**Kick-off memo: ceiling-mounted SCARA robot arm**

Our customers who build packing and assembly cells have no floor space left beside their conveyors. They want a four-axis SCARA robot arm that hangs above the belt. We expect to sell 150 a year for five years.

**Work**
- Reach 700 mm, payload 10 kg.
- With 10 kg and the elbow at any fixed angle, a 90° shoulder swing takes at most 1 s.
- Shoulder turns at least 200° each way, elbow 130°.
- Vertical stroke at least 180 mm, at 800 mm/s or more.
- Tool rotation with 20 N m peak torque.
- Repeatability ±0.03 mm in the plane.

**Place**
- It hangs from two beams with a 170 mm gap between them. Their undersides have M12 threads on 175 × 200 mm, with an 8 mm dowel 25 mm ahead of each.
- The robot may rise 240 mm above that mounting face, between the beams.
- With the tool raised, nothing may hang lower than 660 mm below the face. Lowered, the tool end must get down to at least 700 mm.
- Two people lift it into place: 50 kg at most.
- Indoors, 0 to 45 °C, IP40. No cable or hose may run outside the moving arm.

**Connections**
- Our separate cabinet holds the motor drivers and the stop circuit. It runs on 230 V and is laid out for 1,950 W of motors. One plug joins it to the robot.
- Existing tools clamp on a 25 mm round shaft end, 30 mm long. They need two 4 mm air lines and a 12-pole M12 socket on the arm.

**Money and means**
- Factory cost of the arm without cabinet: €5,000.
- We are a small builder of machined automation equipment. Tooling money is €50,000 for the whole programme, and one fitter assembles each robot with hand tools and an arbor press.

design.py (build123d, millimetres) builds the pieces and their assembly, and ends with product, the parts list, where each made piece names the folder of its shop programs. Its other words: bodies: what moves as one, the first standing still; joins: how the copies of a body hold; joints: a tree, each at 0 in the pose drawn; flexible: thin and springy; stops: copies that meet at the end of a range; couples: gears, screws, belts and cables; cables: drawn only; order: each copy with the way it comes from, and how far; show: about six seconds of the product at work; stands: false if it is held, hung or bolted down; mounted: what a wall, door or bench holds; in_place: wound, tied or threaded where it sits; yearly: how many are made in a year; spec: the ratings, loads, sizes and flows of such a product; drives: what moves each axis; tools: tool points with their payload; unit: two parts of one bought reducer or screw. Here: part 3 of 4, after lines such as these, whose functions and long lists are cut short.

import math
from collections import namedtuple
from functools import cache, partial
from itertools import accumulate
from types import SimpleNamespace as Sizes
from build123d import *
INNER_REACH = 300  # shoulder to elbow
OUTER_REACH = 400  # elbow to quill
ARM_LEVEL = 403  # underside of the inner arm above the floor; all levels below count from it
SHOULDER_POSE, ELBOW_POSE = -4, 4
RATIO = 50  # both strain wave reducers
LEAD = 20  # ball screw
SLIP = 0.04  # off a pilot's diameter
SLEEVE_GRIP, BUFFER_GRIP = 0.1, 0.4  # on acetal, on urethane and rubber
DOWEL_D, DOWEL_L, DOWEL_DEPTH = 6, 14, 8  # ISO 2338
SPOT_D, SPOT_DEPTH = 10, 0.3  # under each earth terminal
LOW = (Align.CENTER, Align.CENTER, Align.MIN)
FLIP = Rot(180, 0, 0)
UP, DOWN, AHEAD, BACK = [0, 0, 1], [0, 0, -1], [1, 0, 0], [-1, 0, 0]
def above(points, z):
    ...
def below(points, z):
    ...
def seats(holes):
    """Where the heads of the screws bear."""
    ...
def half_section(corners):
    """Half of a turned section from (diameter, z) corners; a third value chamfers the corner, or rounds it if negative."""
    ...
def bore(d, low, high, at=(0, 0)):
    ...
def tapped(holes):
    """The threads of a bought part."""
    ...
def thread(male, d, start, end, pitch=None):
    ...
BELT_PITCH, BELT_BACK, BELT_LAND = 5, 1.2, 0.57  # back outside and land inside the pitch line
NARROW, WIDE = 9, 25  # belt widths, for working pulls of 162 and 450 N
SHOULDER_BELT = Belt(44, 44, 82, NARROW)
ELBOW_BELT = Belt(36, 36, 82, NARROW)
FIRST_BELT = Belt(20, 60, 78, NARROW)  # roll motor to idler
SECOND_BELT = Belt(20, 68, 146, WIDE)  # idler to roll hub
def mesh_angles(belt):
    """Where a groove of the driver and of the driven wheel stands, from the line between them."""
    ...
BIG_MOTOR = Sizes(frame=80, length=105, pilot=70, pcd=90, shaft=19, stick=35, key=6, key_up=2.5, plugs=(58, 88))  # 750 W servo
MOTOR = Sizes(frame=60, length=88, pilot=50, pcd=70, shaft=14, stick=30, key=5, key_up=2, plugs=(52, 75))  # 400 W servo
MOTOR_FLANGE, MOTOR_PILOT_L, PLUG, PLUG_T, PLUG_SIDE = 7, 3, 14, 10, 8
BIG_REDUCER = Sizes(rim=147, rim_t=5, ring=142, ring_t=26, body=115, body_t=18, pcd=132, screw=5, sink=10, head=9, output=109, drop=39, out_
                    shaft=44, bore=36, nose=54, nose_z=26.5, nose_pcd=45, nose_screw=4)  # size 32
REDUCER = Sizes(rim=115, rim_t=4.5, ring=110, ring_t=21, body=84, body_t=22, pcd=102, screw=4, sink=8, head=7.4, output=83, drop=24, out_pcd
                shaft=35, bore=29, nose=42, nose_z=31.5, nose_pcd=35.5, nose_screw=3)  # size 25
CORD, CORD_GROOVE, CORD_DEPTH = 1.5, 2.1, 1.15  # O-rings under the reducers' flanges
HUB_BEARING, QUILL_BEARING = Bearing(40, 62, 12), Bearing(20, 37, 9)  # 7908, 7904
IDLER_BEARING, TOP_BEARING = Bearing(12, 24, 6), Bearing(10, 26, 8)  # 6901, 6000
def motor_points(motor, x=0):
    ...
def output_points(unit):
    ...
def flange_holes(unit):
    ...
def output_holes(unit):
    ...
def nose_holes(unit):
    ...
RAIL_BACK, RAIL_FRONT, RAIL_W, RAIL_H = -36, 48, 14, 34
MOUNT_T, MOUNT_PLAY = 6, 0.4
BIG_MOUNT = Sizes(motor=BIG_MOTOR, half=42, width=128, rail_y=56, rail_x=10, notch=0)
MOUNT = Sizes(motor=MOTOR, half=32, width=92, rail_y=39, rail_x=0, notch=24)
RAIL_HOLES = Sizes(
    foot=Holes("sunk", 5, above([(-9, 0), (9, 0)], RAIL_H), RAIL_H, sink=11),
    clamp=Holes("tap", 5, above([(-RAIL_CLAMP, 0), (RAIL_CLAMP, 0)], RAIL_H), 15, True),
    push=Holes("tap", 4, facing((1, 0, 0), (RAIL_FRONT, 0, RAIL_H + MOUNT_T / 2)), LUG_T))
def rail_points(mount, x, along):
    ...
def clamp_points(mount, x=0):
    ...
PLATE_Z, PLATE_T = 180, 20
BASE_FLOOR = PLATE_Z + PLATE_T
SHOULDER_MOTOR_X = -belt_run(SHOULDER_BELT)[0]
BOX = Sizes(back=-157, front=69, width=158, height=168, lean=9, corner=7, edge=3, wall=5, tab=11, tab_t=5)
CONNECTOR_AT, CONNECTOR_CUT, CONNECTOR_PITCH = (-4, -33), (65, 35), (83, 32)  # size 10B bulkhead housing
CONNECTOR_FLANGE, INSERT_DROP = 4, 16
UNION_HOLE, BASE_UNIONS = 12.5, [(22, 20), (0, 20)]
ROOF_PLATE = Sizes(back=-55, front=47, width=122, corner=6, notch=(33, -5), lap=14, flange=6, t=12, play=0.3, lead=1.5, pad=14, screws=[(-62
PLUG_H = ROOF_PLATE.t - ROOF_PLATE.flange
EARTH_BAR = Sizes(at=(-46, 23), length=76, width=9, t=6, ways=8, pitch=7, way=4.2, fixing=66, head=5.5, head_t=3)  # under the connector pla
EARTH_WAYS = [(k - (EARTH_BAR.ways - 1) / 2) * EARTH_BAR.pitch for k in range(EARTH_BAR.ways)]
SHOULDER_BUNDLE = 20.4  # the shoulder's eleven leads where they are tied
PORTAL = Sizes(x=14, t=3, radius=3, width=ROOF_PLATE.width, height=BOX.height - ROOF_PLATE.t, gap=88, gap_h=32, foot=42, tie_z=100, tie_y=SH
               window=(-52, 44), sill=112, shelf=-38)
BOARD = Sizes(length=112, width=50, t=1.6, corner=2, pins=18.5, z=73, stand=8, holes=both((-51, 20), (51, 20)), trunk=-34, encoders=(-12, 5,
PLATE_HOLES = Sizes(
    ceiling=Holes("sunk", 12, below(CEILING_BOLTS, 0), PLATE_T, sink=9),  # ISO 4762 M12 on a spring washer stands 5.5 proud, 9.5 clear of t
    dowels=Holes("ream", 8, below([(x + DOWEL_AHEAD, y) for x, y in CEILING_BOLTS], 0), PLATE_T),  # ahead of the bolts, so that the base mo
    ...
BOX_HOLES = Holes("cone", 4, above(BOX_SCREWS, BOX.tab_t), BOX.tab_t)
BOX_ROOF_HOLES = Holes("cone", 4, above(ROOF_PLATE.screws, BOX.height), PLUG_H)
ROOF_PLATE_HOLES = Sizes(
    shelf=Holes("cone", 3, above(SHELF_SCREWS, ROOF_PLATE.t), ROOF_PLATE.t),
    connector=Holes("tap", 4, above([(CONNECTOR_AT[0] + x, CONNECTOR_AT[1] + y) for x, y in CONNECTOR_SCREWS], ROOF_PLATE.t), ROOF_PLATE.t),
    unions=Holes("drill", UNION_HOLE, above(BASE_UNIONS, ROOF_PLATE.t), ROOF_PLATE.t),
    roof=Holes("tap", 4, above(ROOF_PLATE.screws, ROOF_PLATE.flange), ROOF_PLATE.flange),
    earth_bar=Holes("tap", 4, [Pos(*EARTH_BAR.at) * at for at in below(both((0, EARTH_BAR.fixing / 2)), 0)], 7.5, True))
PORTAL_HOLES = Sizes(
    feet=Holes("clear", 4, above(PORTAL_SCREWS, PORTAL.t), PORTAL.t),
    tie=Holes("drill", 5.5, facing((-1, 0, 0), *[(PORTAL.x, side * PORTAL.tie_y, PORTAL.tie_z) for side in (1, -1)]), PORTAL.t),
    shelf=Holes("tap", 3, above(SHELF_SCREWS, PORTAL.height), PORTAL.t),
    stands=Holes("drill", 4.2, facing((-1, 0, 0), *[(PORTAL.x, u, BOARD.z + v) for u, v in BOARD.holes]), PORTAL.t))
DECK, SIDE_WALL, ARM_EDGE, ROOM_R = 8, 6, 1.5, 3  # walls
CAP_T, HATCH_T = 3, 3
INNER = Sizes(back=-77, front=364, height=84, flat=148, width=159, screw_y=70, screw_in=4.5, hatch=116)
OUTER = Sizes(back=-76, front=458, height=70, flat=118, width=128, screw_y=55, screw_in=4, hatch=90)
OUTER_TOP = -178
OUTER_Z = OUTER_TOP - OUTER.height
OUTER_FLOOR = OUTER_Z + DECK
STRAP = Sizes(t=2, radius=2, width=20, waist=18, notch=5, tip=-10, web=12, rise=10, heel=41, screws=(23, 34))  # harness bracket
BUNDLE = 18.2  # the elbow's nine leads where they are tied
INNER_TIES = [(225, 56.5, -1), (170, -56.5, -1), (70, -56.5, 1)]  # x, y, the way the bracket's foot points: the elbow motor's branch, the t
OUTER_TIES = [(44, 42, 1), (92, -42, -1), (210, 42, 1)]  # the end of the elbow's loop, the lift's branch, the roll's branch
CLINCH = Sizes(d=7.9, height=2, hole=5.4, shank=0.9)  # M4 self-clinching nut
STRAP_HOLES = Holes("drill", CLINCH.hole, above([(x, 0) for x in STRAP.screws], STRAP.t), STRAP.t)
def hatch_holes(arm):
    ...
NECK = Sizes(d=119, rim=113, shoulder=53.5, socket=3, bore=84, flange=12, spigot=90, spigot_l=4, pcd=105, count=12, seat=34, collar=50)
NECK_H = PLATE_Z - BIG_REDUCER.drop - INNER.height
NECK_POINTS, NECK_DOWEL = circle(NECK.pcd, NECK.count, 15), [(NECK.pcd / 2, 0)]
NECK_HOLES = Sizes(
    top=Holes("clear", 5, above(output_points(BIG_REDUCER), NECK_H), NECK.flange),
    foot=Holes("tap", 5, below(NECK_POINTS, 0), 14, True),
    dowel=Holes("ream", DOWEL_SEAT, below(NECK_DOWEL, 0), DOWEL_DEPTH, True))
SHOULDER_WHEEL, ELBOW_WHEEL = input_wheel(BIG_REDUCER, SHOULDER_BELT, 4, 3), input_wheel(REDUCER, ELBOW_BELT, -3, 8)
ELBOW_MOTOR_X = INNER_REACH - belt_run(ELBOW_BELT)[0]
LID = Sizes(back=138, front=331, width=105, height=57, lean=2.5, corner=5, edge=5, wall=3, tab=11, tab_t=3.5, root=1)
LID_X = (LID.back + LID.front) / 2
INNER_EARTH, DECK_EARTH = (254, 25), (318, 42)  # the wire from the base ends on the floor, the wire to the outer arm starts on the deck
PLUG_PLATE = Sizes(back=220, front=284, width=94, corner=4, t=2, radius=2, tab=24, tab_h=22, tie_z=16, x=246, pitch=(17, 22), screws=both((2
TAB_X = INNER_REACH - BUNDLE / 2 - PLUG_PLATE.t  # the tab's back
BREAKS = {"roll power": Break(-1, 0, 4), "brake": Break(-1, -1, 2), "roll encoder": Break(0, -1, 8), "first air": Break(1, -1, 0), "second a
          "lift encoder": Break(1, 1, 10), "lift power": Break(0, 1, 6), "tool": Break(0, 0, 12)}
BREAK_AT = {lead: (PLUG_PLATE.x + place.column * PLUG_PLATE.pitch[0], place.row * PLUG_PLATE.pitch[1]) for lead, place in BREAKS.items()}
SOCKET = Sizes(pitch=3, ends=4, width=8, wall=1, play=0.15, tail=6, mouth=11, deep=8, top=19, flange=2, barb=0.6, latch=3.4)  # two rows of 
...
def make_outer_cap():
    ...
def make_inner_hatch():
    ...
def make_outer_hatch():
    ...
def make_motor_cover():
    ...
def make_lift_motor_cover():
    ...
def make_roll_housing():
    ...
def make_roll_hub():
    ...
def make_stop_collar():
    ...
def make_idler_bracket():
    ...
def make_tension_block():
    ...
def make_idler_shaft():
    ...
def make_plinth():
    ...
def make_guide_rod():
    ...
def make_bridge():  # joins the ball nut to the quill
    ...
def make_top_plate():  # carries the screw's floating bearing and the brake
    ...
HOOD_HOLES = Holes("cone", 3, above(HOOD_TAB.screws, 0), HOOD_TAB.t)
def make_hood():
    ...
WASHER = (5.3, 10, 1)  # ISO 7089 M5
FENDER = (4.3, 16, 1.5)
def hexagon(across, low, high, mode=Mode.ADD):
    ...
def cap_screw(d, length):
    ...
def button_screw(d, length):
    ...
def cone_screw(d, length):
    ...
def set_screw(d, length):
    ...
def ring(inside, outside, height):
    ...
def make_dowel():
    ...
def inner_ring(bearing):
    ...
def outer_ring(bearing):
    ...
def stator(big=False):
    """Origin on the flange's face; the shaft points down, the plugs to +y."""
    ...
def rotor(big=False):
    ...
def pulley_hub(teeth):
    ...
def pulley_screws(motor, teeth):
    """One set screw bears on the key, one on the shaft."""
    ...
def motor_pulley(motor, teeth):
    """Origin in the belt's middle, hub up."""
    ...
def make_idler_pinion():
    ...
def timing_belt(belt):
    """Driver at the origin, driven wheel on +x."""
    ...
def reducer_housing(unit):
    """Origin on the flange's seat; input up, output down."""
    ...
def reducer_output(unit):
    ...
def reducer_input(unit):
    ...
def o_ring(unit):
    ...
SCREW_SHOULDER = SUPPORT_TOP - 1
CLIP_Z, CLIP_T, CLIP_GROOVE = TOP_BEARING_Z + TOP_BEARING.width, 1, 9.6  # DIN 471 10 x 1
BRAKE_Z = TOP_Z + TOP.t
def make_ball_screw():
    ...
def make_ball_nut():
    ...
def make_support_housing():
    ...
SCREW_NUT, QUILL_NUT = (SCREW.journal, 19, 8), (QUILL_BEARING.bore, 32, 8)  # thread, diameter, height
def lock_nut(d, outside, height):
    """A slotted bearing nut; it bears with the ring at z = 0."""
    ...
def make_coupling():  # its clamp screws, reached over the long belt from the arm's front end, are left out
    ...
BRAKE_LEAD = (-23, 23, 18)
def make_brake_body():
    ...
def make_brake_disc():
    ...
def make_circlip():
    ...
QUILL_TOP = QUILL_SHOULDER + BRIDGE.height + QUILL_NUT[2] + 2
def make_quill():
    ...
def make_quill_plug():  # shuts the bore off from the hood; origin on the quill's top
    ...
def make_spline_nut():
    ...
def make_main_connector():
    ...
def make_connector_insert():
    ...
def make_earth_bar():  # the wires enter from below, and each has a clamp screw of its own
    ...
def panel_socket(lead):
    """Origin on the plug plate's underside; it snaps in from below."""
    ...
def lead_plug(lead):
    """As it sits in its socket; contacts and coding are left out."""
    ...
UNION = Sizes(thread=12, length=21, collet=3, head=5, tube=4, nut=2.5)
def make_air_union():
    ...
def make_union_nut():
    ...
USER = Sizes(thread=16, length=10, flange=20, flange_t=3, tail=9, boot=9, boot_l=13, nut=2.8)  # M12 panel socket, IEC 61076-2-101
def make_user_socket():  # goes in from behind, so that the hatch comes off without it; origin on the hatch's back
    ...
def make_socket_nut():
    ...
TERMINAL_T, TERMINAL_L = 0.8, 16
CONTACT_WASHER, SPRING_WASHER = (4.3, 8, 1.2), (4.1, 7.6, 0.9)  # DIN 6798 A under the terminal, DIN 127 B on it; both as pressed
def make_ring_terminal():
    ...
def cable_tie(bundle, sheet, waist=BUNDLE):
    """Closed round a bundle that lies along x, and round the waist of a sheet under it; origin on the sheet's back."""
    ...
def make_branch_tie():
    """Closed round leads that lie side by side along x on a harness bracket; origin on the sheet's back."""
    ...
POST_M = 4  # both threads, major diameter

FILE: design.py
POST_PITCH = 0.7  # thread pitch
POST_L = TOP.post  # length of the hexagon, the height that it gives
POST_STUD = 8  # stud length
POST_AF = 7  # width across flats
POST_DEPTH = 8  # female thread depth


def make_post_standoff():
    up, down = (Align.CENTER, Align.CENTER, Align.MIN), (Align.CENTER, Align.CENTER, Align.MAX)
    with BuildPart() as standoff:
        Cylinder(0.59 * POST_AF, POST_L, align=up)
        chamfer(standoff.edges().filter_by(GeomType.CIRCLE), 0.08 * POST_AF)  # turned ends, which cut the hexagon's corners
        with BuildSketch():
            RegularPolygon(POST_AF / 2, 6, major_radius=False, rotation=30)
        extrude(amount=POST_L, mode=Mode.INTERSECT)
        with Locations((0, 0, POST_L)):
            Cylinder(POST_M / 2, POST_DEPTH, align=down, mode=Mode.SUBTRACT)  # female thread, at its major diameter
        Cylinder(POST_M / 2 - 0.65 * POST_PITCH, 1.5 * POST_PITCH, align=down)  # undercut
        with Locations((0, 0, -1.5 * POST_PITCH)):
            Cylinder(POST_M / 2, POST_STUD - 1.5 * POST_PITCH, align=down)  # stud
        chamfer(standoff.edges().group_by(Axis.Z)[0], 0.6 * POST_PITCH)
    return standoff.part


GUARD_POST = Sizes(flats=5.5, thread=3, depth=8)


def make_guard_post():
    with BuildPart() as post:
        hexagon(GUARD_POST.flats, 0, GUARD.drop)
        bore(GUARD_POST.thread, 0, GUARD_POST.depth)
        bore(GUARD_POST.thread, GUARD.drop - GUARD_POST.depth, GUARD.drop)
    return post.part


def make_idler_plug():
    shank, end = PLUG_HOLE - 0.1, -DECK - 2.5
    with BuildPart() as plug:
        revolve(half_section([(0, 0.8), (PLUG_HOLE + 5, 0.8), (PLUG_HOLE + 5, 0), (shank, 0), (shank, -DECK - 0.05), (PLUG_HOLE + 0.7, -DECK - 0.3), (shank - 1, end),
                              (shank - 2.4, end), (shank - 2.4, -0.7), (0, -0.7)]), Axis.Z)
        with Locations((0, 0, end)):
            with PolarLocations(shank / 2, 8):  # parts the skirt into springy fingers
                Box(5, 2.5, -end - 1, align=LOW, mode=Mode.SUBTRACT)
    return plug.part


def make_pinion_key():
    with BuildPart() as key:
        Box(IDLER_KEY, IDLER_KEY, PINION_KEY_L, align=LOW)
    return key.part


def make_clinch_nut():
    return turned([(4, -CLINCH.shank), (CLINCH.hole, -CLINCH.shank), (CLINCH.hole, 0), (CLINCH.d, 0), (CLINCH.d, CLINCH.height), (4, CLINCH.height)])


# ================================================================ places
BASE = Pos(0, 0, ARM_LEVEL)
SHOULDER = BASE * Rot(0, 0, SHOULDER_POSE)  # the inner arm
ELBOW = SHOULDER * Pos(INNER_REACH, 0, 0) * Rot(0, 0, ELBOW_POSE)  # the outer arm
level = lambda frame, z, x=0, y=0: frame * Pos(x, y, z)
turn = lambda angle: Rot(0, 0, angle)

AT_PLATE, AT_FLOOR = level(BASE, PLATE_Z), level(BASE, BASE_FLOOR)
AT_ROOF, AT_SHELF = level(AT_FLOOR, BOX.height), level(AT_FLOOR, PORTAL.height)
AT_CONNECTOR = level(AT_ROOF, 0, *CONNECTOR_AT)
AT_EARTH_BAR = level(AT_SHELF, 0, *EARTH_BAR.at)
AT_BOARD = AT_FLOOR * Location(Plane((PORTAL.x + BOARD.stand, 0, BOARD.z), x_dir=(0, 1, 0), z_dir=(1, 0, 0)))
AT_NECK = level(SHOULDER, INNER.height)
AT_SHOULDER_OUTPUT = level(SHOULDER, PLATE_Z)
AT_SHOULDER_WHEEL = level(AT_PLATE, BIG_REDUCER.nose_z)
AT_ELBOW = level(SHOULDER, 0, INNER_REACH)
AT_ELBOW_WHEEL = level(AT_ELBOW, REDUCER.nose_z)
AT_PLUGS = level(SHOULDER, INNER.height)
AT_GUARD = level(AT_PLUGS, -GUARD.drop - GUARD.t)
AT_BREAK = {lead: level(AT_PLUGS, 0, *at) for lead, at in BREAK_AT.items()}
AT_FLANGE, AT_COLUMN = level(ELBOW, -REDUCER.drop), level(ELBOW, OUTER_TOP)
AT_OUTER = level(ELBOW, OUTER_Z)
AT_IDLER, AT_STOP = level(ELBOW, OUTER_FLOOR, IDLER_X), level(ELBOW, OUTER_FLOOR, STOP.x)
AT_QUILL, AT_POD = level(AT_OUTER, 0, OUTER_REACH), level(AT_OUTER, 0, LIFT_X)
AT_PLINTH = level(ELBOW, PLINTH_Z, OUTER_REACH)
AT_SCREW, AT_BRIDGE = level(AT_PLINTH, 0, SCREW_X), level(AT_PLINTH, BRIDGE_Z)
AT_TOP, AT_BRAKE = level(AT_SCREW, TOP_Z), level(AT_SCREW, BRAKE_Z)
AT_SUPPORT = level(AT_SCREW, -PLINTH.height) * FLIP
AT_IDLER_PLATE, AT_USER = level(AT_OUTER, 0, IDLER_X), level(AT_OUTER, HATCH_T, *USER_AT) * FLIP
AT_COLLAR = level(AT_QUILL, COLLAR.z)
AT_LIFT_MOTOR = AT_POD * FLIP


def belt_drive(plate, belt_z, belt, mount, heading=0, hub=Rot(0, 0, 0)):
    """Places of a motor on its sliding plate, and of its pulley and belt; belt_z counts from the plate's underside."""
    spin, motor = turn(heading + mesh_angles(belt)[0]), level(plate, MOUNT_T)
    pulley = level(plate, belt_z) * spin * hub
    return Sizes(plate=plate, stator=motor, rotor=motor * spin, pulley=pulley, belt=level(plate, belt_z) * turn(heading), set_screws=[pulley * at for at in pulley_screws(mount.motor, belt.driver)],
                 screws=[motor * at for at in above(motor_points(mount.motor), MOTOR_FLANGE)], washers=[plate * at for at in above(clamp_points(mount), MOUNT_T)],
                 rails=[plate * at for at in above(rail_points(mount, 0, [0]), -RAIL_H)])


middle = lambda wheel: (wheel.low + wheel.top) / 2
J1 = belt_drive(level(AT_FLOOR, RAIL_H, SHOULDER_MOTOR_X), BIG_REDUCER.nose_z + middle(SHOULDER_WHEEL) - PLATE_T - RAIL_H, SHOULDER_BELT, BIG_MOUNT)
J2 = belt_drive(level(SHOULDER, DECK + RAIL_H, ELBOW_MOTOR_X), REDUCER.nose_z + middle(ELBOW_WHEEL) - DECK - RAIL_H, ELBOW_BELT, MOUNT, hub=FLIP)
J4 = belt_drive(level(ELBOW, OUTER_TOP + PLINTH.floor, ROLL_MOTOR_X), OUTER_FLOOR + FIRST_Z - OUTER_TOP - PLINTH.floor, FIRST_BELT, MOUNT, 180)
RAILS = J1.rails + J2.rails
PUSH_L = 16
PUSH_SCREWS = [rail * RAIL_HOLES.push.at[0] * Pos(0, 0, mount.half - mount.rail_x + PUSH_L - RAIL_FRONT) for drive, mount in ((J1, BIG_MOUNT), (J2, MOUNT)) for rail in drive.rails]
PUSH_SCREWS.append(AT_PLINTH * PLINTH_HOLES.push.at[0] * Pos(0, 0, PLINTH.back + PUSH_L + MOUNT.half - PLINTH_MOTOR_X))
STRAPS = [level(arm, DECK, x, y) * turn(90 - 90 * way) for arm, ties in ((SHOULDER, INNER_TIES), (AT_OUTER, OUTER_TIES)) for x, y, way in ties]
BRANCH_BRACKETS, TRUNK_BRACKETS, COIL_BRACKET = (1, 5, 6), (2, 4), 3
on_strap = lambda k: level(STRAPS[k - 1], STRAP.rise)
AT_TAB = AT_PLUGS * Location(Plane((TAB_X, 0, PLUG_PLATE.tie_z), x_dir=UP, z_dir=AHEAD))
UNIONS = [(frame * at, t) for frame, points, z, t in ((AT_SHELF, BASE_UNIONS, ROOF_PLATE.flange, PLUG_H), (AT_OUTER, HATCH_UNIONS, 0, HATCH_T), (AT_PLUGS, PLUG_UNIONS, 0, PLUG_PLATE.t))
          for at in above(points, z)]  # each with the wall that it passes
EARTH_SEATS = [frame * bare.at[0] * Pos(0, 0, -SPOT_DEPTH) * turn(angle) for frame, bare, angle in (
    (AT_PLATE, PLATE_HOLES.earth_spot, 0), (AT_OUTER, OUTER_HOLES.earth_spot, 180), (SHOULDER, INNER_HOLES.earth_spot, -90), (SHOULDER, INNER_HOLES.deck_spot, 0))]
EARTHS = [level(at, CONTACT_WASHER[2]) for at in EARTH_SEATS]
DOWELS = [frame * at * Pos(0, 0, -DOWEL_DEPTH) for frame, holes in ((AT_NECK, NECK_HOLES.dowel), (AT_COLUMN, COLUMN_HOLES.dowel), (AT_PLINTH, PLINTH_HOLES.dowels)) for at in holes.at]
HUB_BEARINGS = [level(AT_QUILL, z) for z in (LOWER_HUB_BEARING, DECK - HUB_BEARING.width)]
QUILL_BEARINGS = [level(AT_BRIDGE, z) for z in (0, BRIDGE.height - QUILL_BEARING.width)]
IDLER_BEARINGS = [level(AT_IDLER, z) for z in (YOKE.ledge, YOKE_UPPER)]
IDLER_SCREWS = [AT_IDLER_PLATE * at for at in below(YOKE.screws, YOKE.recess)]
KEEPERS = [AT_BRIDGE * at for at in KEEPER_HOLES.at]


def caps(frame, arm):
    return [frame * Location(Plane((x, 0, arm.height / 2), x_dir=(0, way, 0), z_dir=(way, 0, 0))) for way, x in ((1, arm.front), (-1, arm.back))]


def screws(frame, holes, piece, lift=0):
    return [frame * at * Pos(0, 0, lift) * piece for at in seats(holes)]


def copies(places, piece):
    return [at * piece for at in places]


# ================================================================ harness
Corner = namedtuple("Corner", "body at wide", defaults=(False,))


def spot(body, frame, x=0, y=0, z=0):
    return Corner(body, (frame * Pos(x, y, z)).position)


def coil(place, rows):
    """Wide bends round a joint's axis, from rows of angle, radius and level."""
    return [place(r * math.cos(math.radians(angle)), r * math.sin(math.radians(angle)), z)._replace(wide=True) for angle, r, z in rows]


def lane(trunk, radius, angle):
    """The corners of one lead that runs beside the middle of a trunk. The trunk ends level; there the angle counts from its left toward its top."""
    ways, corners = [(b.at - a.at).normalized() for a, b in zip(trunk, trunk[1:])], []
    side = (Vector(UP).cross(ways[-1]) * math.cos(math.radians(angle)) + Vector(UP) * math.sin(math.radians(angle))) * radius
    for corner, before, after in [*zip(trunk, ways[:1] + ways, ways + ways[-1:])][::-1]:
        mitre = (before + after).normalized()
        corners.insert(0, corner._replace(at=corner.at + side - after * (side.dot(mitre) / after.dot(mitre))))
        side -= mitre * (2 * side.dot(mitre))
    return corners


def cable(d, finish, *corners):
    """Straight from corner to corner, with bends of a little over three diameters; a wide bend takes half of the shorter leg."""
    legs, through = [b.at - a.at for a, b in zip(corners, corners[1:])], []
    for (body, point, wide), before, after in zip(corners, legs[:1] + legs, legs + legs[-1:]):
        reach = min(before.length, after.length) / 2 if wide else 3.2 * d * math.tan(math.radians(before.get_angle(after)) / 2)
        for way, along in ((before.normalized(), -reach), (after.normalized(), reach)):
            at = point + way * along
            if not through or (at - Vector(through[-1][1])).length > 0.5:
                through.append([body, [round(v, 2) for v in at], [round(v, 4) for v in way]])
    return {"d": d, "finish": finish, "through": through}


POWER, SIGNAL, AIR, PAIR, EARTH = (5.5, "orange plastic"), (4.5, "green plastic"), (4, "blue plastic"), (3.5, "black plastic"), (3.6, "yellow plastic")
TOOL, EARTH_CORE = (5.5, "grey plastic"), (2, "yellow plastic")
LEADS = {"roll power": POWER, "brake": PAIR, "roll encoder": SIGNAL, "first air": AIR, "second air": AIR, "lift encoder": SIGNAL, "lift power": POWER,
         "elbow power": POWER, "elbow encoder": SIGNAL, "earth": EARTH, "tool": TOOL}  # in their order round the tool's cable


def bundle(leads, radius, first):
    """Radius and angle of each lead in a round bundle."""
    sizes = {lead: LEADS[lead][0] for lead in leads if lead != "tool"}
    ends, step = dict(zip(sizes, accumulate(sizes.values()))), 360 / sum(sizes.values())
    return {"tool": (0, 0), **{lead: (radius, first + step * (ends[lead] - (d + POWER[0]) / 2)) for lead, d in sizes.items()}}


SHOULDER_LANES, ELBOW_LANES = bundle(LEADS, 7.4, 30), bundle([*BREAKS, "earth"], 6.2, 0)
LOOP_LAY = -45  # the bundle lies so much further round at the end of the elbow's loop
BRANCH_LANES = (-1.9, 3.1, 7.2)  # on a bracket, outward from its middle: power, encoder, brake or earth
LAYER, LAYER_Y, LAYER_Z, ARCH_Z, EARTH_ARCH = 5.7, -60, 57.5, 127, 120  # from layer to layer; the middle layer beside the plug plate, under it and over it
UNION_MOUTH = UNION.length + UNION.collet
POLES, POLE_Y = {"shoulder power": -25, "roll power": -18, "elbow power": -8, "lift power": 1, "brake": 7, "tool": 16}, 13  # where the leads leave the insert
FAN_IN = {  # in the base: the level of a lead's first bend, the corner that takes it past the others, the level of its last bend
    "roll power": (340, (-8, 2, 314), 305), "brake": (348, (0, 1, 318), 305), "lift power": (343, (7, -13, 318), 305), "elbow power": (347, (-1, -14, 322), 305),
    "tool": (345, (8, -8, 321), 305), "lift encoder": (346, (-3, 11, 334), 306), "roll encoder": (340, (-6, 25, 331), 305), "elbow encoder": (305, (14, 6, 323), 317),
    "first air": (350, (1, 15, 336), 305), "second air": (349, (12, 11, 319), 305), "earth": (341, (-8, -1, 325), 313)}
STRAP_TOP = DECK + STRAP.rise + STRAP.t
TIE_Z, COIL_Z = STRAP_TOP + BUNDLE / 2, STRAP_TOP + SHOULDER_BUNDLE / 2
in_base = lambda x, y, z: spot("base", BASE, x, y, z)
in_inner = lambda x, y, z: spot("inner arm", SHOULDER, x, y, z)
in_outer = lambda x, y, z: spot("outer arm", AT_OUTER, x, y, z)
# Each joint's bundle stays whole from tie to tie: down the axis, then in a heat-set coil or loop that winds up and opens like a clock spring.
SHOULDER_COIL = [(0, 0, 128), (-85, 9, 109), (-35, 28, 83), (15, 34, 61), *[(67.5 + 45 * k, 42 + 1.6 * k, COIL_Z + 2.5 * (12 - k)) for k in range(13)]]
ELBOW_LOOP = [(0, 0, 114), (15, 15, 64), (-95, 37, 37), (-150, 55, 24), (-197, 58, 24), (-247.5, 45.5, TIE_Z)]
SHOULDER_TRUNK = [in_base(PORTAL.x - SHOULDER_BUNDLE / 2, 0, BASE_FLOOR + PORTAL.tie_z), in_inner(0, 0, 165), *coil(in_inner, SHOULDER_COIL), in_inner(*INNER_TIES[2][:2], COIL_Z)]
INNER_TRUNK = [in_inner(INNER_TIES[1][0] + dx, INNER_TIES[1][1], TIE_Z) for dx in (-30, 0, 10)]
OUTER_TRUNK = [in_outer(0, 0, 160), *coil(in_outer, ELBOW_LOOP), in_outer(*OUTER_TIES[0][:2], TIE_Z)]


def at_level(corner, z):
    return corner._replace(at=Vector(corner.at.X, corner.at.Y, ARM_LEVEL + z))


def shifted(corner, frame, dx):
    """A corner further along a link."""
    return corner._replace(at=corner.at + Plane(frame).x_dir * dx)


def down_shoulder(lead, start, on):
    """From its start in the base into the bundle, through the shoulder, and on past the coil's tie."""
    (first, via, last), run = FAN_IN[lead], lane(SHOULDER_TRUNK, *SHOULDER_LANES[lead])
    return [start, at_level(start, first), in_base(*via), at_level(run[0], last), *run, shifted(run[-1], SHOULDER, on)]


def to_socket(lead, start):
    """Through the shoulder and along the inner arm, then in three layers over the guard and up into the plug plate."""
    (column, row, poles), (x, y) = BREAKS[lead], BREAK_AT[lead]
    z, tail = LAYER_Z - row * LAYER, SOCKET.tail if poles else UNION.head + UNION.collet
    return [*down_shoulder(lead, start, 40), *lane(INNER_TRUNK, *ELBOW_LANES[lead]), in_inner(x, LAYER_Y - column * LAYER, z), in_inner(x, y, z), in_inner(x, y, INNER.height - tail)]


def down_elbow(lead, arch, on):
    """Down from an arch through the tie on the tab, through sleeve and column, round the loop, and on past its tie."""
    radius, angle = ELBOW_LANES[lead]
    x, y = INNER_REACH + radius * math.cos(math.radians(angle)), -radius * math.sin(math.radians(angle))
    run = lane(OUTER_TRUNK, radius, angle + LOOP_LAY)
    return [in_inner(x, y, arch), in_inner(x, y, INNER.height + PLUG_PLATE.tie_z), *run, shifted(run[-1], ELBOW, on)]


def from_plug(lead, on):
    (column, _, poles), at = BREAKS[lead], BREAK_AT[lead]
    arch = ARCH_Z - column * LAYER
    return [in_inner(*at, INNER.height + (SOCKET.top if poles else UNION_MOUTH)), in_inner(*at, arch), *down_elbow(lead, arch, on)]


def on_insert(x, y=POLE_Y):
    return in_base(CONNECTOR_AT[0] + x, CONNECTOR_AT[1] + y, BASE_FLOOR + BOX.height - INSERT_DROP)


def on_board(y):
    return in_base(PORTAL.x + BOARD.stand + BOARD.t + 2.3, y, BASE_FLOOR + BOARD.z + BOARD.pins)


def on_union(k):
    return in_base(*BASE_UNIONS[k], BASE_FLOOR + BOX.height - PLUG_H - UNION.head - UNION.collet)


def on_earth_bar(k):
    return in_base(EARTH_BAR.at[0], EARTH_BAR.at[1] + EARTH_WAYS[k], BASE_FLOOR + PORTAL.height - EARTH_BAR.t)


def plumb(end, z):
    """An end in the base, and the corner straight under or over it."""
    return [end, at_level(end, z)]


def earth_core(lead, way, via, low):
    """A motor cable's fourth core leaves the jacket under the insert, for a way of its own in the earth bar."""
    jacket = on_insert(POLES[lead], POLE_Y + POWER[0] / 2)
    return cable(*EARTH_CORE, jacket._replace(at=jacket.at - Vector(UP) * EARTH_CORE[0]), in_base(*via), *plumb(on_earth_bar(way), low)[::-1])


def to_port(run, at, z, mouth):
    """Across the outer arm from the end of a run, back over the hatch and down into a port."""
    x = (AT_OUTER.inverse() * Pos(run[-1].at)).position.X
    return [*run, in_outer(x, at[1], z), in_outer(*at, z), in_outer(*at, mouth)]


def over_tie(place, tie, k, d, before, after):
    """Straight across a harness bracket in lane k."""
    x, y, _ = tie
    return [place(x + dx, y + math.copysign(1, y) * BRANCH_LANES[k], STRAP_TOP + d / 2) for dx in (-before, 0, after)]


def to_terminal(body, k, length):
    return [spot(body, EARTHS[k], -TERMINAL_L - dx, 0, 2.2) for dx in (length, 0)]


def to_plug(body, stator, k, z):
    """Up the side of a 60 frame motor, from z above its flange to its power (0) or encoder (1) plug."""
    return [spot(body, stator, (2 * k - 1) * PLUG_SIDE, MOTOR_WAY[2], at) for at in (z, MOTOR.plugs[k] - PLUG / 2)]


def big_plug(k, x=None):
    return spot("base", J1.stator, x or (2 * k - 1) * PLUG_SIDE + PLUG / 2, BIG_MOTOR.frame / 2 + PLUG_T / 2 + 0.5, BIG_MOTOR.plugs[k])


def elbow_branch(lead, start, k, after):
    """Leaves the trunk after the coil's tie, and crosses the arm to the first bracket."""
    on = 40 - 10 * k
    return [*down_shoulder(lead, start, on), *over_tie(in_inner, INNER_TIES[0], k, LEADS[lead][0], INNER_TIES[0][0] - INNER_TIES[2][0] - on, after)]


def to_elbow_motor(lead, start, k):
    z = 58 + 6 * k
    return [*elbow_branch(lead, start, k, 22 + 5 * k), in_inner(247 + 5 * k, 42 + 6 * k, z), *to_plug("inner arm", J2.stator, k, z - DECK - RAIL_H - MOUNT_T)]


def to_lift_motor(lead, k):
    """Across the outer arm, along the side wall past the idler, through the duct and down the floor's window."""
    y, z, on = DUCT.way_y + 2.5 - 6.5 * k, DECK + DUCT.way_h / 2, 25 - 7 * k
    return [*from_plug(lead, on), *over_tie(in_outer, OUTER_TIES[1], k, LEADS[lead][0], OUTER_TIES[1][0] - OUTER_TIES[0][0] - on, 14), in_outer(IDLER_X, -52 - 1.5 * k, 27 - 10 * k),
            in_outer(DUCT.back - 10, y, z), in_outer(LIFT_X + (2 * k - 1) * PLUG_SIDE, y, z), *to_plug("outer arm", AT_LIFT_MOTOR, k, 14)]


def to_hood(lead, k, after):
    """Along the other wall past the idler, and across the last bracket."""
    return [*from_plug(lead, 10), in_outer(IDLER_X, *((52, 16), (52, 34), (55, 25))[k]), *over_tie(in_outer, OUTER_TIES[2], k, LEADS[lead][0], 16, after)]


def to_roll_motor(lead, k):
    return [*to_hood(lead, k, ROLL_MOTOR_X + (2 * k - 1) * PLUG_SIDE - OUTER_TIES[2][0]), *to_plug("outer arm", J4.stator, k, -22)]


WAY_X = OUTER_REACH + BRAKE_WAY[0]
BRAKE_LEVEL = PLINTH_Z - OUTER_Z + BRAKE_Z + BRAKE_LEAD[2]
BIG_PLUG_Z = big_plug(1).at.Z - ARM_LEVEL
HARNESS = [
    # from the base to the shoulder's and the elbow's motor, and to the plug plate
    cable(*POWER, *plumb(on_insert(POLES["shoulder power"]), 334), big_plug(0, 68), big_plug(0)),
    cable(*SIGNAL, *plumb(on_board(BOARD.encoders[3]), BIG_PLUG_Z), in_base(0, BOARD.encoders[3], BIG_PLUG_Z), big_plug(1, 70), big_plug(1)),
    cable(*POWER, *to_elbow_motor("elbow power", on_insert(POLES["elbow power"]), 0)),
    cable(*SIGNAL, *to_elbow_motor("elbow encoder", on_board(BOARD.encoders[2]), 1)),
    *[cable(*LEADS[lead], *to_socket(lead, on_insert(POLES[lead]))) for lead in ("lift power", "roll power", "brake", "tool")],
    *[cable(*SIGNAL, *to_socket(lead, on_board(y))) for lead, y in zip(("lift encoder", "roll encoder"), BOARD.encoders)],
    *[cable(*AIR, *to_socket(lead, on_union(k))) for lead, k in (("first air", 1), ("second air", 0))],
    cable(*SIGNAL, *plumb(on_insert(24, -1), 335), *plumb(on_board(BOARD.trunk), 307)[::-1]),
    # from the plug plate into the outer arm
    cable(*POWER, *to_lift_motor("lift power", 0)),
    cable(*SIGNAL, *to_lift_motor("lift encoder", 1)),
    cable(*POWER, *to_roll_motor("roll power", 0)),
    cable(*SIGNAL, *to_roll_motor("roll encoder", 1)),
    cable(*PAIR, *to_hood("brake", 2, 30), in_outer(256, 49, 53), in_outer(WAY_X, BRAKE_WAY[1], 53), in_outer(WAY_X, BRAKE_WAY[1], BRAKE_LEVEL), in_outer(LIFT_X + BRAKE_LEAD[0], BRAKE_LEAD[1], BRAKE_LEVEL)),
    cable(*AIR, *to_port(from_plug("first air", 24), HATCH_UNIONS[0], 43, UNION_MOUTH)),
    cable(*AIR, *to_port(from_plug("second air", 18), HATCH_UNIONS[1], 41, UNION_MOUTH)),
    cable(*TOOL, *to_port(from_plug("tool", 32), USER_AT, 35, HATCH_T + USER.boot_l)),
    # protective earth
    cable(*EARTH, *plumb(on_insert(-26, 6), 338), *plumb(on_earth_bar(0), 338)[::-1]),
    cable(*EARTH, *plumb(on_earth_bar(1), 330), in_base(-32, -62, 270), *to_terminal("base", 0, 16)),
    cable(*EARTH, *elbow_branch("earth", on_earth_bar(2), 2, 14), *to_terminal("inner arm", 2, 23)),
    earth_core("shoulder power", 3, (-41, 13, 342), 345),
    earth_core("elbow power", 4, (-37, 13, 340), 345),
    earth_core("lift power", 5, (-15, -5, 345), 343),
    earth_core("roll power", 6, (-40, 28, 340), 345),
    cable(*EARTH, *to_terminal("inner arm", 3, 13)[::-1], in_inner(DECK_EARTH[0] - TERMINAL_L - 13, DECK_EARTH[1], EARTH_ARCH), *down_elbow("earth", EARTH_ARCH, 40), *to_terminal("outer arm", 1, 21)),
]


# ================================================================ product
def each(name, count, first=1):
    return [f"{name}-{k}" for k in range(first, first + count)]


def one(*names):
    return [name if name[-1].isdigit() else f"{name}-1" for name in names]


def made(folder, material, finish):
    return {"folder": folder, "material": material, "finish": finish}


def bought(name, material, finish, grams=None, threads=None):
    return {"bought": name, "material": material, "finish": finish, **({"grams": grams} if grams else {}), **({"threads": threads} if threads else {})}


def standard(name, finish="blackened steel"):
    return {"bought": name, "finish": finish}


def belt_piece(belt):
    return {**bought(f"timing belt HTD 5M, {belt.width} wide, endless, {belt.teeth * BELT_PITCH} long, {belt.teeth} teeth", "rubber", "black rubber"), "flexible": True}


def pulley_piece(motor, teeth, material="aluminium 6061", finish="aluminium"):
    holes = [thread(False, 4, (at * Pos(0, 0, -5.7)).position, (at * Pos(0, 0, pulley_hub(teeth) / 2 - at.position.X - at.position.Y)).position) for at in pulley_screws(motor, teeth)]
    return bought(f"timing pulley HTD 5M, {teeth} teeth, {NARROW} mm belt, bore {motor.shaft}, keyway", material, finish, threads=holes)


def reducer_pieces(joint, unit, size, torque, grams):
    name = f"strain wave reducer, hollow unit {size}, {RATIO} to 1, {torque} N m, bore {unit.bore}, with crossed roller bearing and seals"
    return {f"{joint} reducer housing": bought(name, "alloy steel", BLACK, grams[0]),
            f"{joint} reducer output": bought(name, "bearing steel", BLACK, grams[1], tapped(output_holes(unit))),
            f"{joint} reducer input": bought(name, "alloy steel", "bright steel", grams[2], tapped(nose_holes(unit)))}


def bearing_pieces(place, name):
    return {f"{place} bearing {side}": bought(name, "bearing steel", "bright steel") for side in ("outer", "inner")}


def bearing(place, k):
    return [f"{place} bearing outer-{k}", f"{place} bearing inner-{k}"]


def put(names, way=None, travel=60):
    return {"put": one(names) if isinstance(names, str) and names[0] != "@" else [names] if isinstance(names, str) else names, **({"from": list(way), "travel": travel} if way else {})}


def group(name, way, travel, *steps):
    return [{"group": name, "steps": list(steps)}, put("@" + name, way, travel)]


def laid_on(name, how="wound"):
    return {"put": one(name), "in_place": how}


def motor_steps(k, name, plate, motor, pulley, drive):
    """A motor goes on its plate on the bench, takes its pulley, and is lowered into place."""
    return [*group(name, UP, 260, put(plate), put(motor, UP), put(each("Motor screw", 4, 4 * k + 1), UP, 120), put(pulley, DOWN),
                   *[put(f"Pulley screw-{2 * k + 1 + i}", way_out(at), 40) for i, at in enumerate(drive.set_screws)]),
            put(each("Plate washer", 4, 4 * k + 1), UP, 120), put(each("Plate screw", 4, 4 * k + 1), UP, 120)]


def bracket_steps(k, way):
    return group(f"harness bracket {k}", way, 300, put(f"Harness bracket-{k}"), put(each("Bracket nut", 2, 2 * k - 1), UP, 20))


def earth_point(k):
    return [f"{name}-{k}" for name in ("Contact washer", "Earth terminal", "Spring washer", "Earth screw")]


def earth_steps(k, way):
    return [put(name, way, 90) for name in earth_point(k)]


def way_out(at):
    return [round(v, 5) for v in Plane(at).z_dir]


def hinge(name, on, moves, at, swing=None, pose=0):
    return {"name": name, "type": "hinge", "on": on, "moves": moves, "at": list(at.position), "axis": UP, **({"range": [-swing - pose, swing - pose]} if swing else {})}


def belted(follows, drive, follower, driver, belt):
    return {"follows": follows, "drive": drive, "between": one(follower, driver), "belt": f"{belt}-1"}


INNER_AHEAD, INNER_BACK = [way_out(at) for at in caps(SHOULDER, INNER)]
WHITE, MOULDED, BLACK = "#ececea paint", "#ececea plastic", "#141414 paint"
ALLOY, SHEET_ALLOY, STEEL = "aluminium 6061-T6", "aluminium 5052-H32", "mild steel S235"
BIG_SERVO = "AC servo motor 750 W, 220 V, 4.8 A, 2.39 N m, 6000 rpm, 80 frame, with 17-bit absolute encoder"
SERVO = "AC servo motor 400 W, 220 V, 2.8 A, 1.27 N m, 6000 rpm, 60 frame, with 17-bit absolute encoder"
BALL_SCREW = f"ball screw and nut {SCREW.d} x {LEAD}, machined ends, 5.5 kN"
BALL_SPLINE = f"ball spline {QUILL.d}, hollow shaft with flanged nut, machined ends"
CONNECTOR = "heavy duty connector 10B, bulkhead housing with two levers, 42-pole insert, 250 V 10 A"
SUPPORT_UNIT = "ball screw support unit FK12, paired angular contact bearings"
PLUG_PAIRS = {lead: [f"{lead.capitalize()} lead {half}" for half in ("socket", "plug")] for lead, place in BREAKS.items() if place.poles}
LEAD_SOCKETS, LEAD_PLUGS = [one(*names) for names in zip(*PLUG_PAIRS.values())]
SPRING_BRAKE = "spring-applied holding brake 1.5 N m, 24 V 9 W, bore 8, 56 x 29, flange"

if __name__ == "__main__":
    assembly = Compound(children=[
        AT_PLATE * make_base_plate(),  # Base plate-1
        AT_FLOOR * make_base_cover(),  # Base cover-1
        *screws(AT_FLOOR, BOX_HOLES, cone_screw(4, 12)),  # Base cover screw
        AT_SHELF * make_connector_plate(),  # Connector plate-1
        *screws(AT_SHELF, ROOF_PLATE_HOLES.shelf, cone_screw(3, 16)),  # Connector plate screw
        *screws(AT_FLOOR, BOX_ROOF_HOLES, cone_screw(4, 12)),  # Roof screw
        AT_EARTH_BAR * make_earth_bar(),  # Earth bar-1
        *screws(AT_SHELF, ROOF_PLATE_HOLES.earth_bar, cap_screw(4, 12), EARTH_BAR.t),  # Earth bar screw
        AT_CONNECTOR * make_main_connector(),  # Main connector-1
        AT_CONNECTOR * make_connector_insert(),  # Connector insert-1

        *screws(AT_SHELF, ROOF_PLATE_HOLES.connector, cap_screw(4, 10), CONNECTOR_FLANGE),  # Connector screw
        *copies([at for at, _ in UNIONS], make_air_union()),  # Air union
        *copies([level(at, t) for at, t in UNIONS], make_union_nut()),  # Union nut
        AT_USER * make_user_socket(),  # Tool socket-1
        level(AT_USER, HATCH_T) * make_socket_nut(),  # Socket nut-1
        AT_FLOOR * make_board_bracket(),  # Board bracket-1
        *screws(AT_FLOOR, PORTAL_HOLES.feet, cap_screw(4, 10)),  # Board bracket screw
        *copies([AT_BOARD * at for at in above(BOARD.holes, -BOARD.stand)], ring(3, 4.2, BOARD.stand)),  # Board standoff
        AT_BOARD * make_battery_board(),  # Battery board-1
        *copies([AT_BOARD * at for at in above(BOARD.holes, BOARD.t)], cap_screw(3, 8)),  # Board screw
        AT_FLOOR * Location(Plane((PORTAL.x + PORTAL.t, 0, PORTAL.tie_z), x_dir=(0, 0, 1), z_dir=(-1, 0, 0))) * cable_tie(SHOULDER_BUNDLE, PORTAL.t, SHOULDER_BUNDLE),  # Base tie-1
        *copies(EARTHS, make_ring_terminal()),  # Earth terminal
        *copies(EARTH_SEATS, ring(*CONTACT_WASHER)),  # Contact washer
        *copies([level(at, TERMINAL_T) for at in EARTHS], ring(*SPRING_WASHER)),  # Spring washer
        *copies([level(at, TERMINAL_T + SPRING_WASHER[2]) for at in EARTHS], cap_screw(4, 10)),  # Earth screw

        AT_PLATE * reducer_housing(BIG_REDUCER),  # Shoulder reducer housing-1
        AT_SHOULDER_OUTPUT * reducer_output(BIG_REDUCER),  # Shoulder reducer output-1
        AT_PLATE * reducer_input(BIG_REDUCER),  # Shoulder reducer input-1
        level(AT_PLATE, -CORD_DEPTH / 2) * o_ring(BIG_REDUCER),  # Shoulder O-ring-1
        *screws(AT_PLATE, flange_holes(BIG_REDUCER), cap_screw(5, 25)),  # Shoulder reducer screw
        AT_SHOULDER_WHEEL * make_shoulder_wheel(),  # Shoulder wheel-1
        *screws(AT_SHOULDER_WHEEL, SHOULDER_WHEEL.holes, cap_screw(4, 20)),  # Shoulder wheel screw
        J1.belt * timing_belt(SHOULDER_BELT),  # Shoulder belt-1
        J1.plate * make_shoulder_motor_plate(),  # Shoulder motor plate-1
        J1.stator * stator(True),  # Shoulder motor-1
        J1.rotor * rotor(True),  # Shoulder rotor-1
        J1.pulley * motor_pulley(BIG_MOTOR, SHOULDER_BELT.driver),  # Shoulder pulley-1
        *copies(RAILS, make_motor_rail()),  # Motor rail
        *[piece for rail in RAILS for piece in screws(rail, RAIL_HOLES.foot, cap_screw(5, 30))],  # Rail screw
        *copies(PUSH_SCREWS, set_screw(4, PUSH_L)),  # Tension screw
        *copies(J1.screws + J2.screws + J4.screws, cap_screw(5, 12)),  # Motor screw
        *copies(J1.washers + J2.washers + J4.washers, ring(*WASHER)),  # Plate washer
        *copies([level(at, WASHER[2]) for at in J1.washers + J2.washers + J4.washers], cap_screw(5, 20)),  # Plate screw
        *copies(J1.set_screws + J2.set_screws + J4.set_screws, set_screw(4, 6)),  # Pulley screw

        AT_NECK * make_neck(),  # Neck-1
        level(AT_NECK, NECK_H) * make_shoulder_sleeve(),  # Shoulder sleeve-1
        *copies([AT_NECK * at for at in below(output_points(BIG_REDUCER), NECK_H - NECK.flange)], cap_screw(5, 20)),  # Neck top screw
        *copies([AT_NECK * at for at in below(NECK_POINTS, -DECK)], cap_screw(5, 20)),  # Neck foot screw
        *copies(DOWELS, make_dowel()),  # Dowel
        SHOULDER * make_inner_arm(),  # Inner arm-1
        *copies(caps(SHOULDER, INNER), make_inner_cap()),  # Inner cap
        *screws(SHOULDER, INNER_HOLES.ends, cone_screw(3, 12), CAP_T),  # Inner cap screw
        SHOULDER * make_inner_hatch(),  # Inner hatch-1
        *screws(SHOULDER, hatch_holes(INNER), cone_screw(3, 8)),  # Inner hatch screw
        level(SHOULDER, INNER.height, LID_X) * make_motor_cover(),  # Motor cover-1
        *screws(SHOULDER, INNER_HOLES.lid, cone_screw(4, 10), LID.tab_t),  # Motor cover screw
        *copies(STRAPS, make_harness_bracket()),  # Harness bracket
        *copies([strap * at for strap in STRAPS for at in STRAP_HOLES.at], make_clinch_nut()),  # Bracket nut
        on_strap(COIL_BRACKET) * cable_tie(SHOULDER_BUNDLE, STRAP.t),  # Coil tie-1
        *copies([AT_TAB, *map(on_strap, TRUNK_BRACKETS)], cable_tie(BUNDLE, STRAP.t)),  # Harness tie
        *copies(map(on_strap, BRANCH_BRACKETS), make_branch_tie()),  # Branch tie
        *screws(SHOULDER, INNER_HOLES.straps, cone_screw(4, 12)),  # Inner floor screw
        AT_PLUGS * make_plug_plate(),  # Plug plate-1
        *screws(AT_PLUGS, PLUG_PLATE_HOLES.deck, cap_screw(4, 10)),  # Plug plate screw
        AT_GUARD * make_elbow_guard(),  # Elbow guard-1
        *copies([AT_GUARD * at for at in above(GUARD.posts, GUARD.t)], make_guard_post()),  # Guard post
        *screws(AT_PLUGS, PLUG_PLATE_HOLES.posts, cap_screw(3, 8)),  # Guard post screw
        *screws(AT_GUARD, GUARD_HOLES, cap_screw(3, 8)),  # Guard screw
        AT_BREAK["roll power"] * panel_socket("roll power"),  # Roll power lead socket-1
        AT_BREAK["roll power"] * lead_plug("roll power"),  # Roll power lead plug-1
        AT_BREAK["roll encoder"] * panel_socket("roll encoder"),  # Roll encoder lead socket-1
        AT_BREAK["roll encoder"] * lead_plug("roll encoder"),  # Roll encoder lead plug-1
        AT_BREAK["lift power"] * panel_socket("lift power"),  # Lift power lead socket-1
        AT_BREAK["lift power"] * lead_plug("lift power"),  # Lift power lead plug-1
        AT_BREAK["lift encoder"] * panel_socket("lift encoder"),  # Lift encoder lead socket-1
        AT_BREAK["lift encoder"] * lead_plug("lift encoder"),  # Lift encoder lead plug-1
        AT_BREAK["brake"] * panel_socket("brake"),  # Brake lead socket-1
        AT_BREAK["brake"] * lead_plug("brake"),  # Brake lead plug-1
        AT_BREAK["tool"] * panel_socket("tool"),  # Tool lead socket-1
        AT_BREAK["tool"] * lead_plug("tool"),  # Tool lead plug-1

        AT_ELBOW * reducer_housing(REDUCER),  # Elbow reducer housing-1
        ELBOW * reducer_output(REDUCER),  # Elbow reducer output-1
        AT_ELBOW * reducer_input(REDUCER),  # Elbow reducer input-1
        level(AT_ELBOW, -CORD_DEPTH / 2) * o_ring(REDUCER),  # Elbow O-ring-1
        *screws(AT_ELBOW, flange_holes(REDUCER), cap_screw(4, 20)),  # Elbow reducer screw
        AT_ELBOW_WHEEL * make_elbow_wheel(),  # Elbow wheel-1
        *screws(AT_ELBOW_WHEEL, ELBOW_WHEEL.holes, cap_screw(3, 12)),  # Elbow wheel screw
        J2.belt * timing_belt(ELBOW_BELT),  # Elbow belt-1
        *copies([J2.plate, J4.plate], make_motor_plate()),  # Motor plate
        *copies([J2.stator, AT_LIFT_MOTOR, J4.stator], stator()),  # Servo motor
        *copies([J2.rotor, AT_LIFT_MOTOR, J4.rotor], rotor()),  # Servo rotor
        J2.pulley * motor_pulley(MOTOR, ELBOW_BELT.driver),  # Elbow pulley-1

        AT_FLANGE * make_elbow_flange(),  # Elbow flange-1
        level(AT_FLANGE, FLANGE.spigot_l) * make_elbow_sleeve(),  # Elbow sleeve-1
        *screws(AT_FLANGE, FLANGE_HOLES.output, cap_screw(4, 25)),  # Elbow output screw
        AT_COLUMN * make_column(),  # Column-1
        *copies([AT_COLUMN * at for at in below(COLUMN_POINTS, COLUMN_WEB)], cap_screw(5, 25)),  # Column top screw
        *screws(AT_COLUMN, COLUMN_HOLES.foot, cap_screw(5, 25), DECK),  # Column foot screw
        AT_OUTER * make_outer_arm(),  # Outer arm-1
        *copies(caps(AT_OUTER, OUTER), make_outer_cap()),  # Outer cap
        *screws(AT_OUTER, OUTER_HOLES.ends, cone_screw(3, 12), CAP_T),  # Outer cap screw
        AT_OUTER * make_outer_hatch(),  # Outer hatch-1
        *screws(AT_OUTER, hatch_holes(OUTER), cone_screw(3, 8)),  # Outer hatch screw
        *screws(AT_OUTER, OUTER_HOLES.straps, cone_screw(4, 12)),  # Outer floor screw
        AT_IDLER_PLATE * make_idler_plate(),  # Idler plate-1
        *screws(AT_IDLER_PLATE, IDLER_PLATE_HOLES.lap, cone_screw(3, 8)),  # Idler plate screw
        *screws(AT_IDLER_PLATE, IDLER_PLATE_HOLES.stop, cone_screw(4, 16)),  # Tension block screw
        AT_OUTER * make_belt_hatch(),  # Belt hatch-1
        *screws(AT_OUTER, BELT_HATCH_HOLES, cone_screw(3, 8)),  # Belt hatch screw
        level(AT_OUTER, DECK) * make_lead_duct(),  # Lead duct-1
        *screws(AT_OUTER, OUTER_HOLES.duct, cone_screw(4, 16)),  # Duct screw
        level(AT_COLUMN, 0, IDLER_X) * make_idler_plug(),  # Idler plug-1

        J4.pulley * motor_pulley(MOTOR, FIRST_BELT.driver),  # Roll pulley-1
        J4.belt * timing_belt(FIRST_BELT),  # First roll belt-1
        level(AT_IDLER, SECOND_Z) * timing_belt(SECOND_BELT),  # Second roll belt-1
        AT_IDLER * make_idler_bracket(),  # Idler bracket-1
        *copies(IDLER_SCREWS, ring(*WASHER)),  # Idler bracket washer
        *copies([level(at, WASHER[2]) for at in IDLER_SCREWS], button_screw(5, 12)),  # Idler bracket screw
        AT_STOP * make_tension_block(),  # Tension block-1
        AT_STOP * STOP_HOLES.pull.at[0] * cap_screw(4, 25),  # Idler tension screw-1
        *copies(IDLER_BEARINGS, outer_ring(IDLER_BEARING)),  # Idler bearing outer
        *copies(IDLER_BEARINGS, inner_ring(IDLER_BEARING)),  # Idler bearing inner
        AT_IDLER * make_idler_shaft(),  # Idler shaft-1
        level(AT_IDLER, SECOND_Z) * make_idler_pinion(),  # Idler pinion-1
        level(AT_IDLER, PINION_KEY_Z, IDLER_KEY_SEAT + IDLER_KEY / 2) * make_pinion_key(),  # Pinion key-1
        AT_IDLER * make_idler_wheel(),  # Idler wheel-1
        *screws(AT_IDLER, IDLER_WHEEL.holes, cone_screw(3, 6)),  # Idler wheel screw
        level(AT_IDLER, YOKE.ledge) * FLIP * ring(*FENDER),  # Idler washer-1
        level(AT_IDLER, YOKE.ledge - FENDER[2]) * FLIP * cap_screw(4, 10),  # Idler end screw-1
        AT_QUILL * make_roll_housing(),  # Roll housing-1
        *screws(AT_QUILL, HOUSING_HOLES, cap_screw(4, 16), DECK),  # Roll housing screw
        *copies(HUB_BEARINGS, outer_ring(HUB_BEARING)),  # Hub bearing outer
        *copies(HUB_BEARINGS, inner_ring(HUB_BEARING)),  # Hub bearing inner
        AT_QUILL * make_roll_hub(),  # Roll hub-1
        level(AT_QUILL, DECK) * ring(HUB_BEARING.bore + 0.1, HUB.shoulder, HUB.shim),  # Hub shim-1
        AT_QUILL * make_roll_wheel(),  # Roll wheel-1
        *screws(AT_QUILL, ROLL_WHEEL.holes, cap_screw(3, 16)),  # Roll wheel screw
        AT_QUILL * make_spline_nut(),  # Spline nut-1
        *screws(AT_QUILL, SPLINE_HOLES, cap_screw(5, 10)),  # Spline nut screw
        AT_QUILL * make_quill(),  # Quill-1
        AT_COLLAR * make_stop_collar(),  # Stop collar-1
        AT_COLLAR * seats(COLLAR_HOLES.head)[0] * cap_screw(5, 20),  # Collar screw-1

        AT_PLINTH * make_plinth(),  # Plinth-1
        *screws(AT_PLINTH, PLINTH_HOLES.screws, cap_screw(5, 20)),  # Plinth screw
        *copies([AT_LIFT_MOTOR * at for at in above(motor_points(MOTOR), MOTOR_FLANGE)], cap_screw(5, 14)),  # Lift motor screw
        level(AT_POD, COUPLING.z) * make_coupling(),  # Coupling-1
        AT_POD * make_lift_motor_cover(),  # Lift motor cover-1
        *screws(AT_POD, POD_HOLES, cap_screw(4, 10)),  # Lift cover screw
        AT_SUPPORT * make_support_housing(),  # Screw support-1
        level(AT_SCREW, SUPPORT_END) * ring(SCREW.journal, SUPPORT.core, SCREW_SHOULDER - SUPPORT_END),  # Screw support core-1
        *screws(AT_SUPPORT, SUPPORT_HOLES, cap_screw(4, 16)),  # Support screw
        level(AT_SUPPORT, SUPPORT.height) * lock_nut(*SCREW_NUT),  # Screw lock nut-1
        AT_SCREW * make_ball_screw(),  # Ball screw-1
        level(AT_SCREW, NUT_Z) * make_ball_nut(),  # Ball nut-1
        *copies([AT_SCREW * at for at in below(NUT_POINTS, NUT_Z)], button_screw(5, 20)),  # Ball nut screw
        *copies([level(AT_SCREW, SUPPORT_TOP), level(AT_TOP, BUFFER.sunk - BUFFER.height)], ring(BUFFER.bore, BUFFER.d + BUFFER_GRIP, BUFFER.height)),  # Buffer
        *copies([AT_PLINTH * at for at in above(RODS, -PLINTH.rod_depth)], make_guide_rod()),  # Guide rod
        *screws(AT_PLINTH, PLINTH_HOLES.rods, cap_screw(5, 12)),  # Rod foot screw
        AT_BRIDGE * make_bridge(),  # Bridge-1
        *copies([AT_BRIDGE * at for at in above(RODS, BUSH.ledge)], ring(ROD_D + SLIP, BUSH.d, BUSH.length)),  # Ball bush
        *copies(KEEPERS, ring(*FENDER)),  # Bush washer
        *copies([level(at, FENDER[2]) for at in KEEPERS], cap_screw(4, 8)),  # Bush screw
        *copies(QUILL_BEARINGS, outer_ring(QUILL_BEARING)),  # Quill bearing outer
        *copies(QUILL_BEARINGS, inner_ring(QUILL_BEARING)),  # Quill bearing inner
        level(AT_BRIDGE, BRIDGE.height) * lock_nut(*QUILL_NUT),  # Quill lock nut-1
        level(AT_QUILL, QUILL_TOP) * make_quill_plug(),  # Quill plug-1
        level(AT_PLINTH, -CONDUIT.depth, *BRAKE_WAY) * make_brake_conduit(),  # Brake conduit-1
        AT_TOP * make_top_plate(),  # Top plate-1
        *screws(AT_TOP, TOP_HOLES.rods, cap_screw(5, 12)),  # Rod top screw
        level(AT_SCREW, TOP_BEARING_Z) * outer_ring(TOP_BEARING),  # Top bearing outer-1
        level(AT_SCREW, TOP_BEARING_Z) * inner_ring(TOP_BEARING),  # Top bearing inner-1
        level(AT_SCREW, CLIP_Z) * make_circlip(),  # Circlip-1
        AT_BRAKE * make_brake_body(),  # Lift brake-1
        AT_BRAKE * make_brake_disc(),  # Brake disc-1
        *screws(AT_TOP, TOP_HOLES.brake, cap_screw(3, 35), BRAKE.length - BRAKE.sink),  # Brake screw
        *screws(AT_TOP, TOP_HOLES.posts, make_post_standoff()),  # Hood post
        AT_PLINTH * make_hood(),  # Hood-1
        *screws(AT_PLINTH, HOOD_HOLES, cone_screw(3, 12)),  # Hood screw
    ])

product = {
    "name": "Ceiling-mounted SCARA robot, 700 mm, 10 kg",
    "yearly": 150,
    "pieces": {
        "Base plate": made("base_plate", ALLOY, WHITE),
        "Base cover": made("base_cover", "aluminium A356", WHITE),
        "Connector plate": made("connector_plate", ALLOY, WHITE),
        "Board bracket": made("board_bracket", "steel DC01", "zinc steel"),
        "Battery board": made("battery_board", "FR4", "green"),
        "Harness bracket": made("harness_bracket", "steel DC01", "zinc steel"),
        "Plug plate": made("plug_plate", "steel DC01", "zinc steel"),
        "Elbow guard": made("elbow_guard", "steel DC01", "zinc steel"),
        "Motor rail": made("motor_rail", ALLOY, "aluminium"),
        "Shoulder motor plate": made("shoulder_motor_plate", STEEL, "zinc steel"),
        "Motor plate": made("motor_plate", STEEL, "zinc steel"),
        "Shoulder wheel": made("shoulder_wheel", ALLOY, "grey anodised"),
        "Elbow wheel": made("elbow_wheel", ALLOY, "grey anodised"),
        "Idler wheel": made("idler_wheel", ALLOY, "grey anodised"),
        "Roll wheel": made("roll_wheel", ALLOY, "grey anodised"),
        "Neck": made("neck", ALLOY, "aluminium"),
        "Shoulder sleeve": made("shoulder_sleeve", "acetal (POM)", "white plastic"),
        "Elbow sleeve": made("elbow_sleeve", "acetal (POM)", "white plastic"),
        "Inner arm": made("inner_arm", "aluminium 6063-T6", WHITE),
        "Inner cap": made("inner_cap", SHEET_ALLOY, WHITE),
        "Inner hatch": made("inner_hatch", SHEET_ALLOY, WHITE),
        "Motor cover": made("motor_cover", "ABS", MOULDED),
        "Elbow flange": made("elbow_flange", ALLOY, "aluminium"),
        "Column": made("column", "steel C45", "zinc steel"),
        "Outer arm": made("outer_arm", "aluminium 6063-T6", WHITE),
        "Outer cap": made("outer_cap", SHEET_ALLOY, WHITE),
        "Outer hatch": made("outer_hatch", SHEET_ALLOY, WHITE),
        "Belt hatch": made("belt_hatch", SHEET_ALLOY, WHITE),
        "Idler plate": made("idler_plate", ALLOY, WHITE),
        "Lead duct": made("lead_duct", ALLOY, "aluminium"),
        "Brake conduit": made("brake_conduit", "stainless steel 304", "stainless steel"),
        "Idler bracket": made("idler_bracket", ALLOY, "aluminium"),
        "Tension block": made("tension_block", ALLOY, "aluminium"),
        "Idler shaft": made("idler_shaft", "steel C45", "blackened steel"),
        "Roll housing": made("roll_housing", ALLOY, "black anodised"),
        "Roll hub": made("roll_hub", "steel C45", "blackened steel"),
        "Stop collar": made("stop_collar", "steel C45", "blackened steel"),
        "Plinth": made("plinth", ALLOY, WHITE),
        "Guide rod": made("guide_rod", "hardened shaft steel", "bright steel"),
        "Bridge": made("bridge", ALLOY, "aluminium"),
        "Top plate": made("top_plate", ALLOY, "aluminium"),
        "Hood": made("hood", "ABS", MOULDED),
        "Lift motor cover": made("lift_motor_cover", "ABS", MOULDED),

        **reducer_pieces("Shoulder", BIG_REDUCER, 32, 76, (3060, 900, 400)),
        **reducer_pieces("Elbow", REDUCER, 25, 39, (1470, 440, 190)),
        "Shoulder O-ring": standard(f"ORING {BIG_REDUCER.body + 2}x{CORD}", "black rubber"),
        "Elbow O-ring": standard(f"ORING {REDUCER.body + 2}x{CORD}", "black rubber"),
        "Shoulder motor": bought(BIG_SERVO, "aluminium", "dark grey paint", 1950),
        "Shoulder rotor": bought(BIG_SERVO, "steel", "bright steel", 550),
        "Servo motor": bought(SERVO, "aluminium", "dark grey paint", 1000),
        "Servo rotor": bought(SERVO, "steel", "bright steel", 280),
        "Shoulder pulley": pulley_piece(BIG_MOTOR, SHOULDER_BELT.driver),
        "Elbow pulley": pulley_piece(MOTOR, ELBOW_BELT.driver),
        "Roll pulley": pulley_piece(MOTOR, FIRST_BELT.driver, "steel", "blackened steel"),
        "Idler pinion": bought(f"timing pulley HTD 5M, {SECOND_BELT.driver} teeth, {WIDE} mm belt, bore 12, keyway", "steel", "blackened steel"),
        "Shoulder belt": belt_piece(SHOULDER_BELT),
        "Elbow belt": belt_piece(ELBOW_BELT),
        "First roll belt": belt_piece(FIRST_BELT),
        "Second roll belt": belt_piece(SECOND_BELT),
        "Ball screw": bought(BALL_SCREW, "bearing steel", "bright steel", threads=[thread(True, SCREW.journal, (0, 0, SCREW.journal_end), (0, 0, SUPPORT_END + 1.5), 1)]),
        "Ball nut": bought(BALL_SCREW, "bearing steel", "grey steel"),
        "Screw support": bought(SUPPORT_UNIT, "steel", "blackened steel"),
        "Screw support core": bought(SUPPORT_UNIT, "bearing steel", "bright steel"),
        "Screw lock nut": bought("self-locking bearing nut M12x1", "steel", "blackened steel", threads=[thread(False, SCREW_NUT[0], (0, 0, 0), (0, 0, SCREW_NUT[2]), 1)]),
        "Coupling": bought("disc coupling 32 x 38, clamp hubs, bores 14 with keyway and 10, 5 N m", "aluminium", "aluminium"),
        "Lift brake": bought(SPRING_BRAKE, STEEL, "zinc steel", 350),
        "Brake disc": bought(SPRING_BRAKE, "steel", "blackened steel", 25),
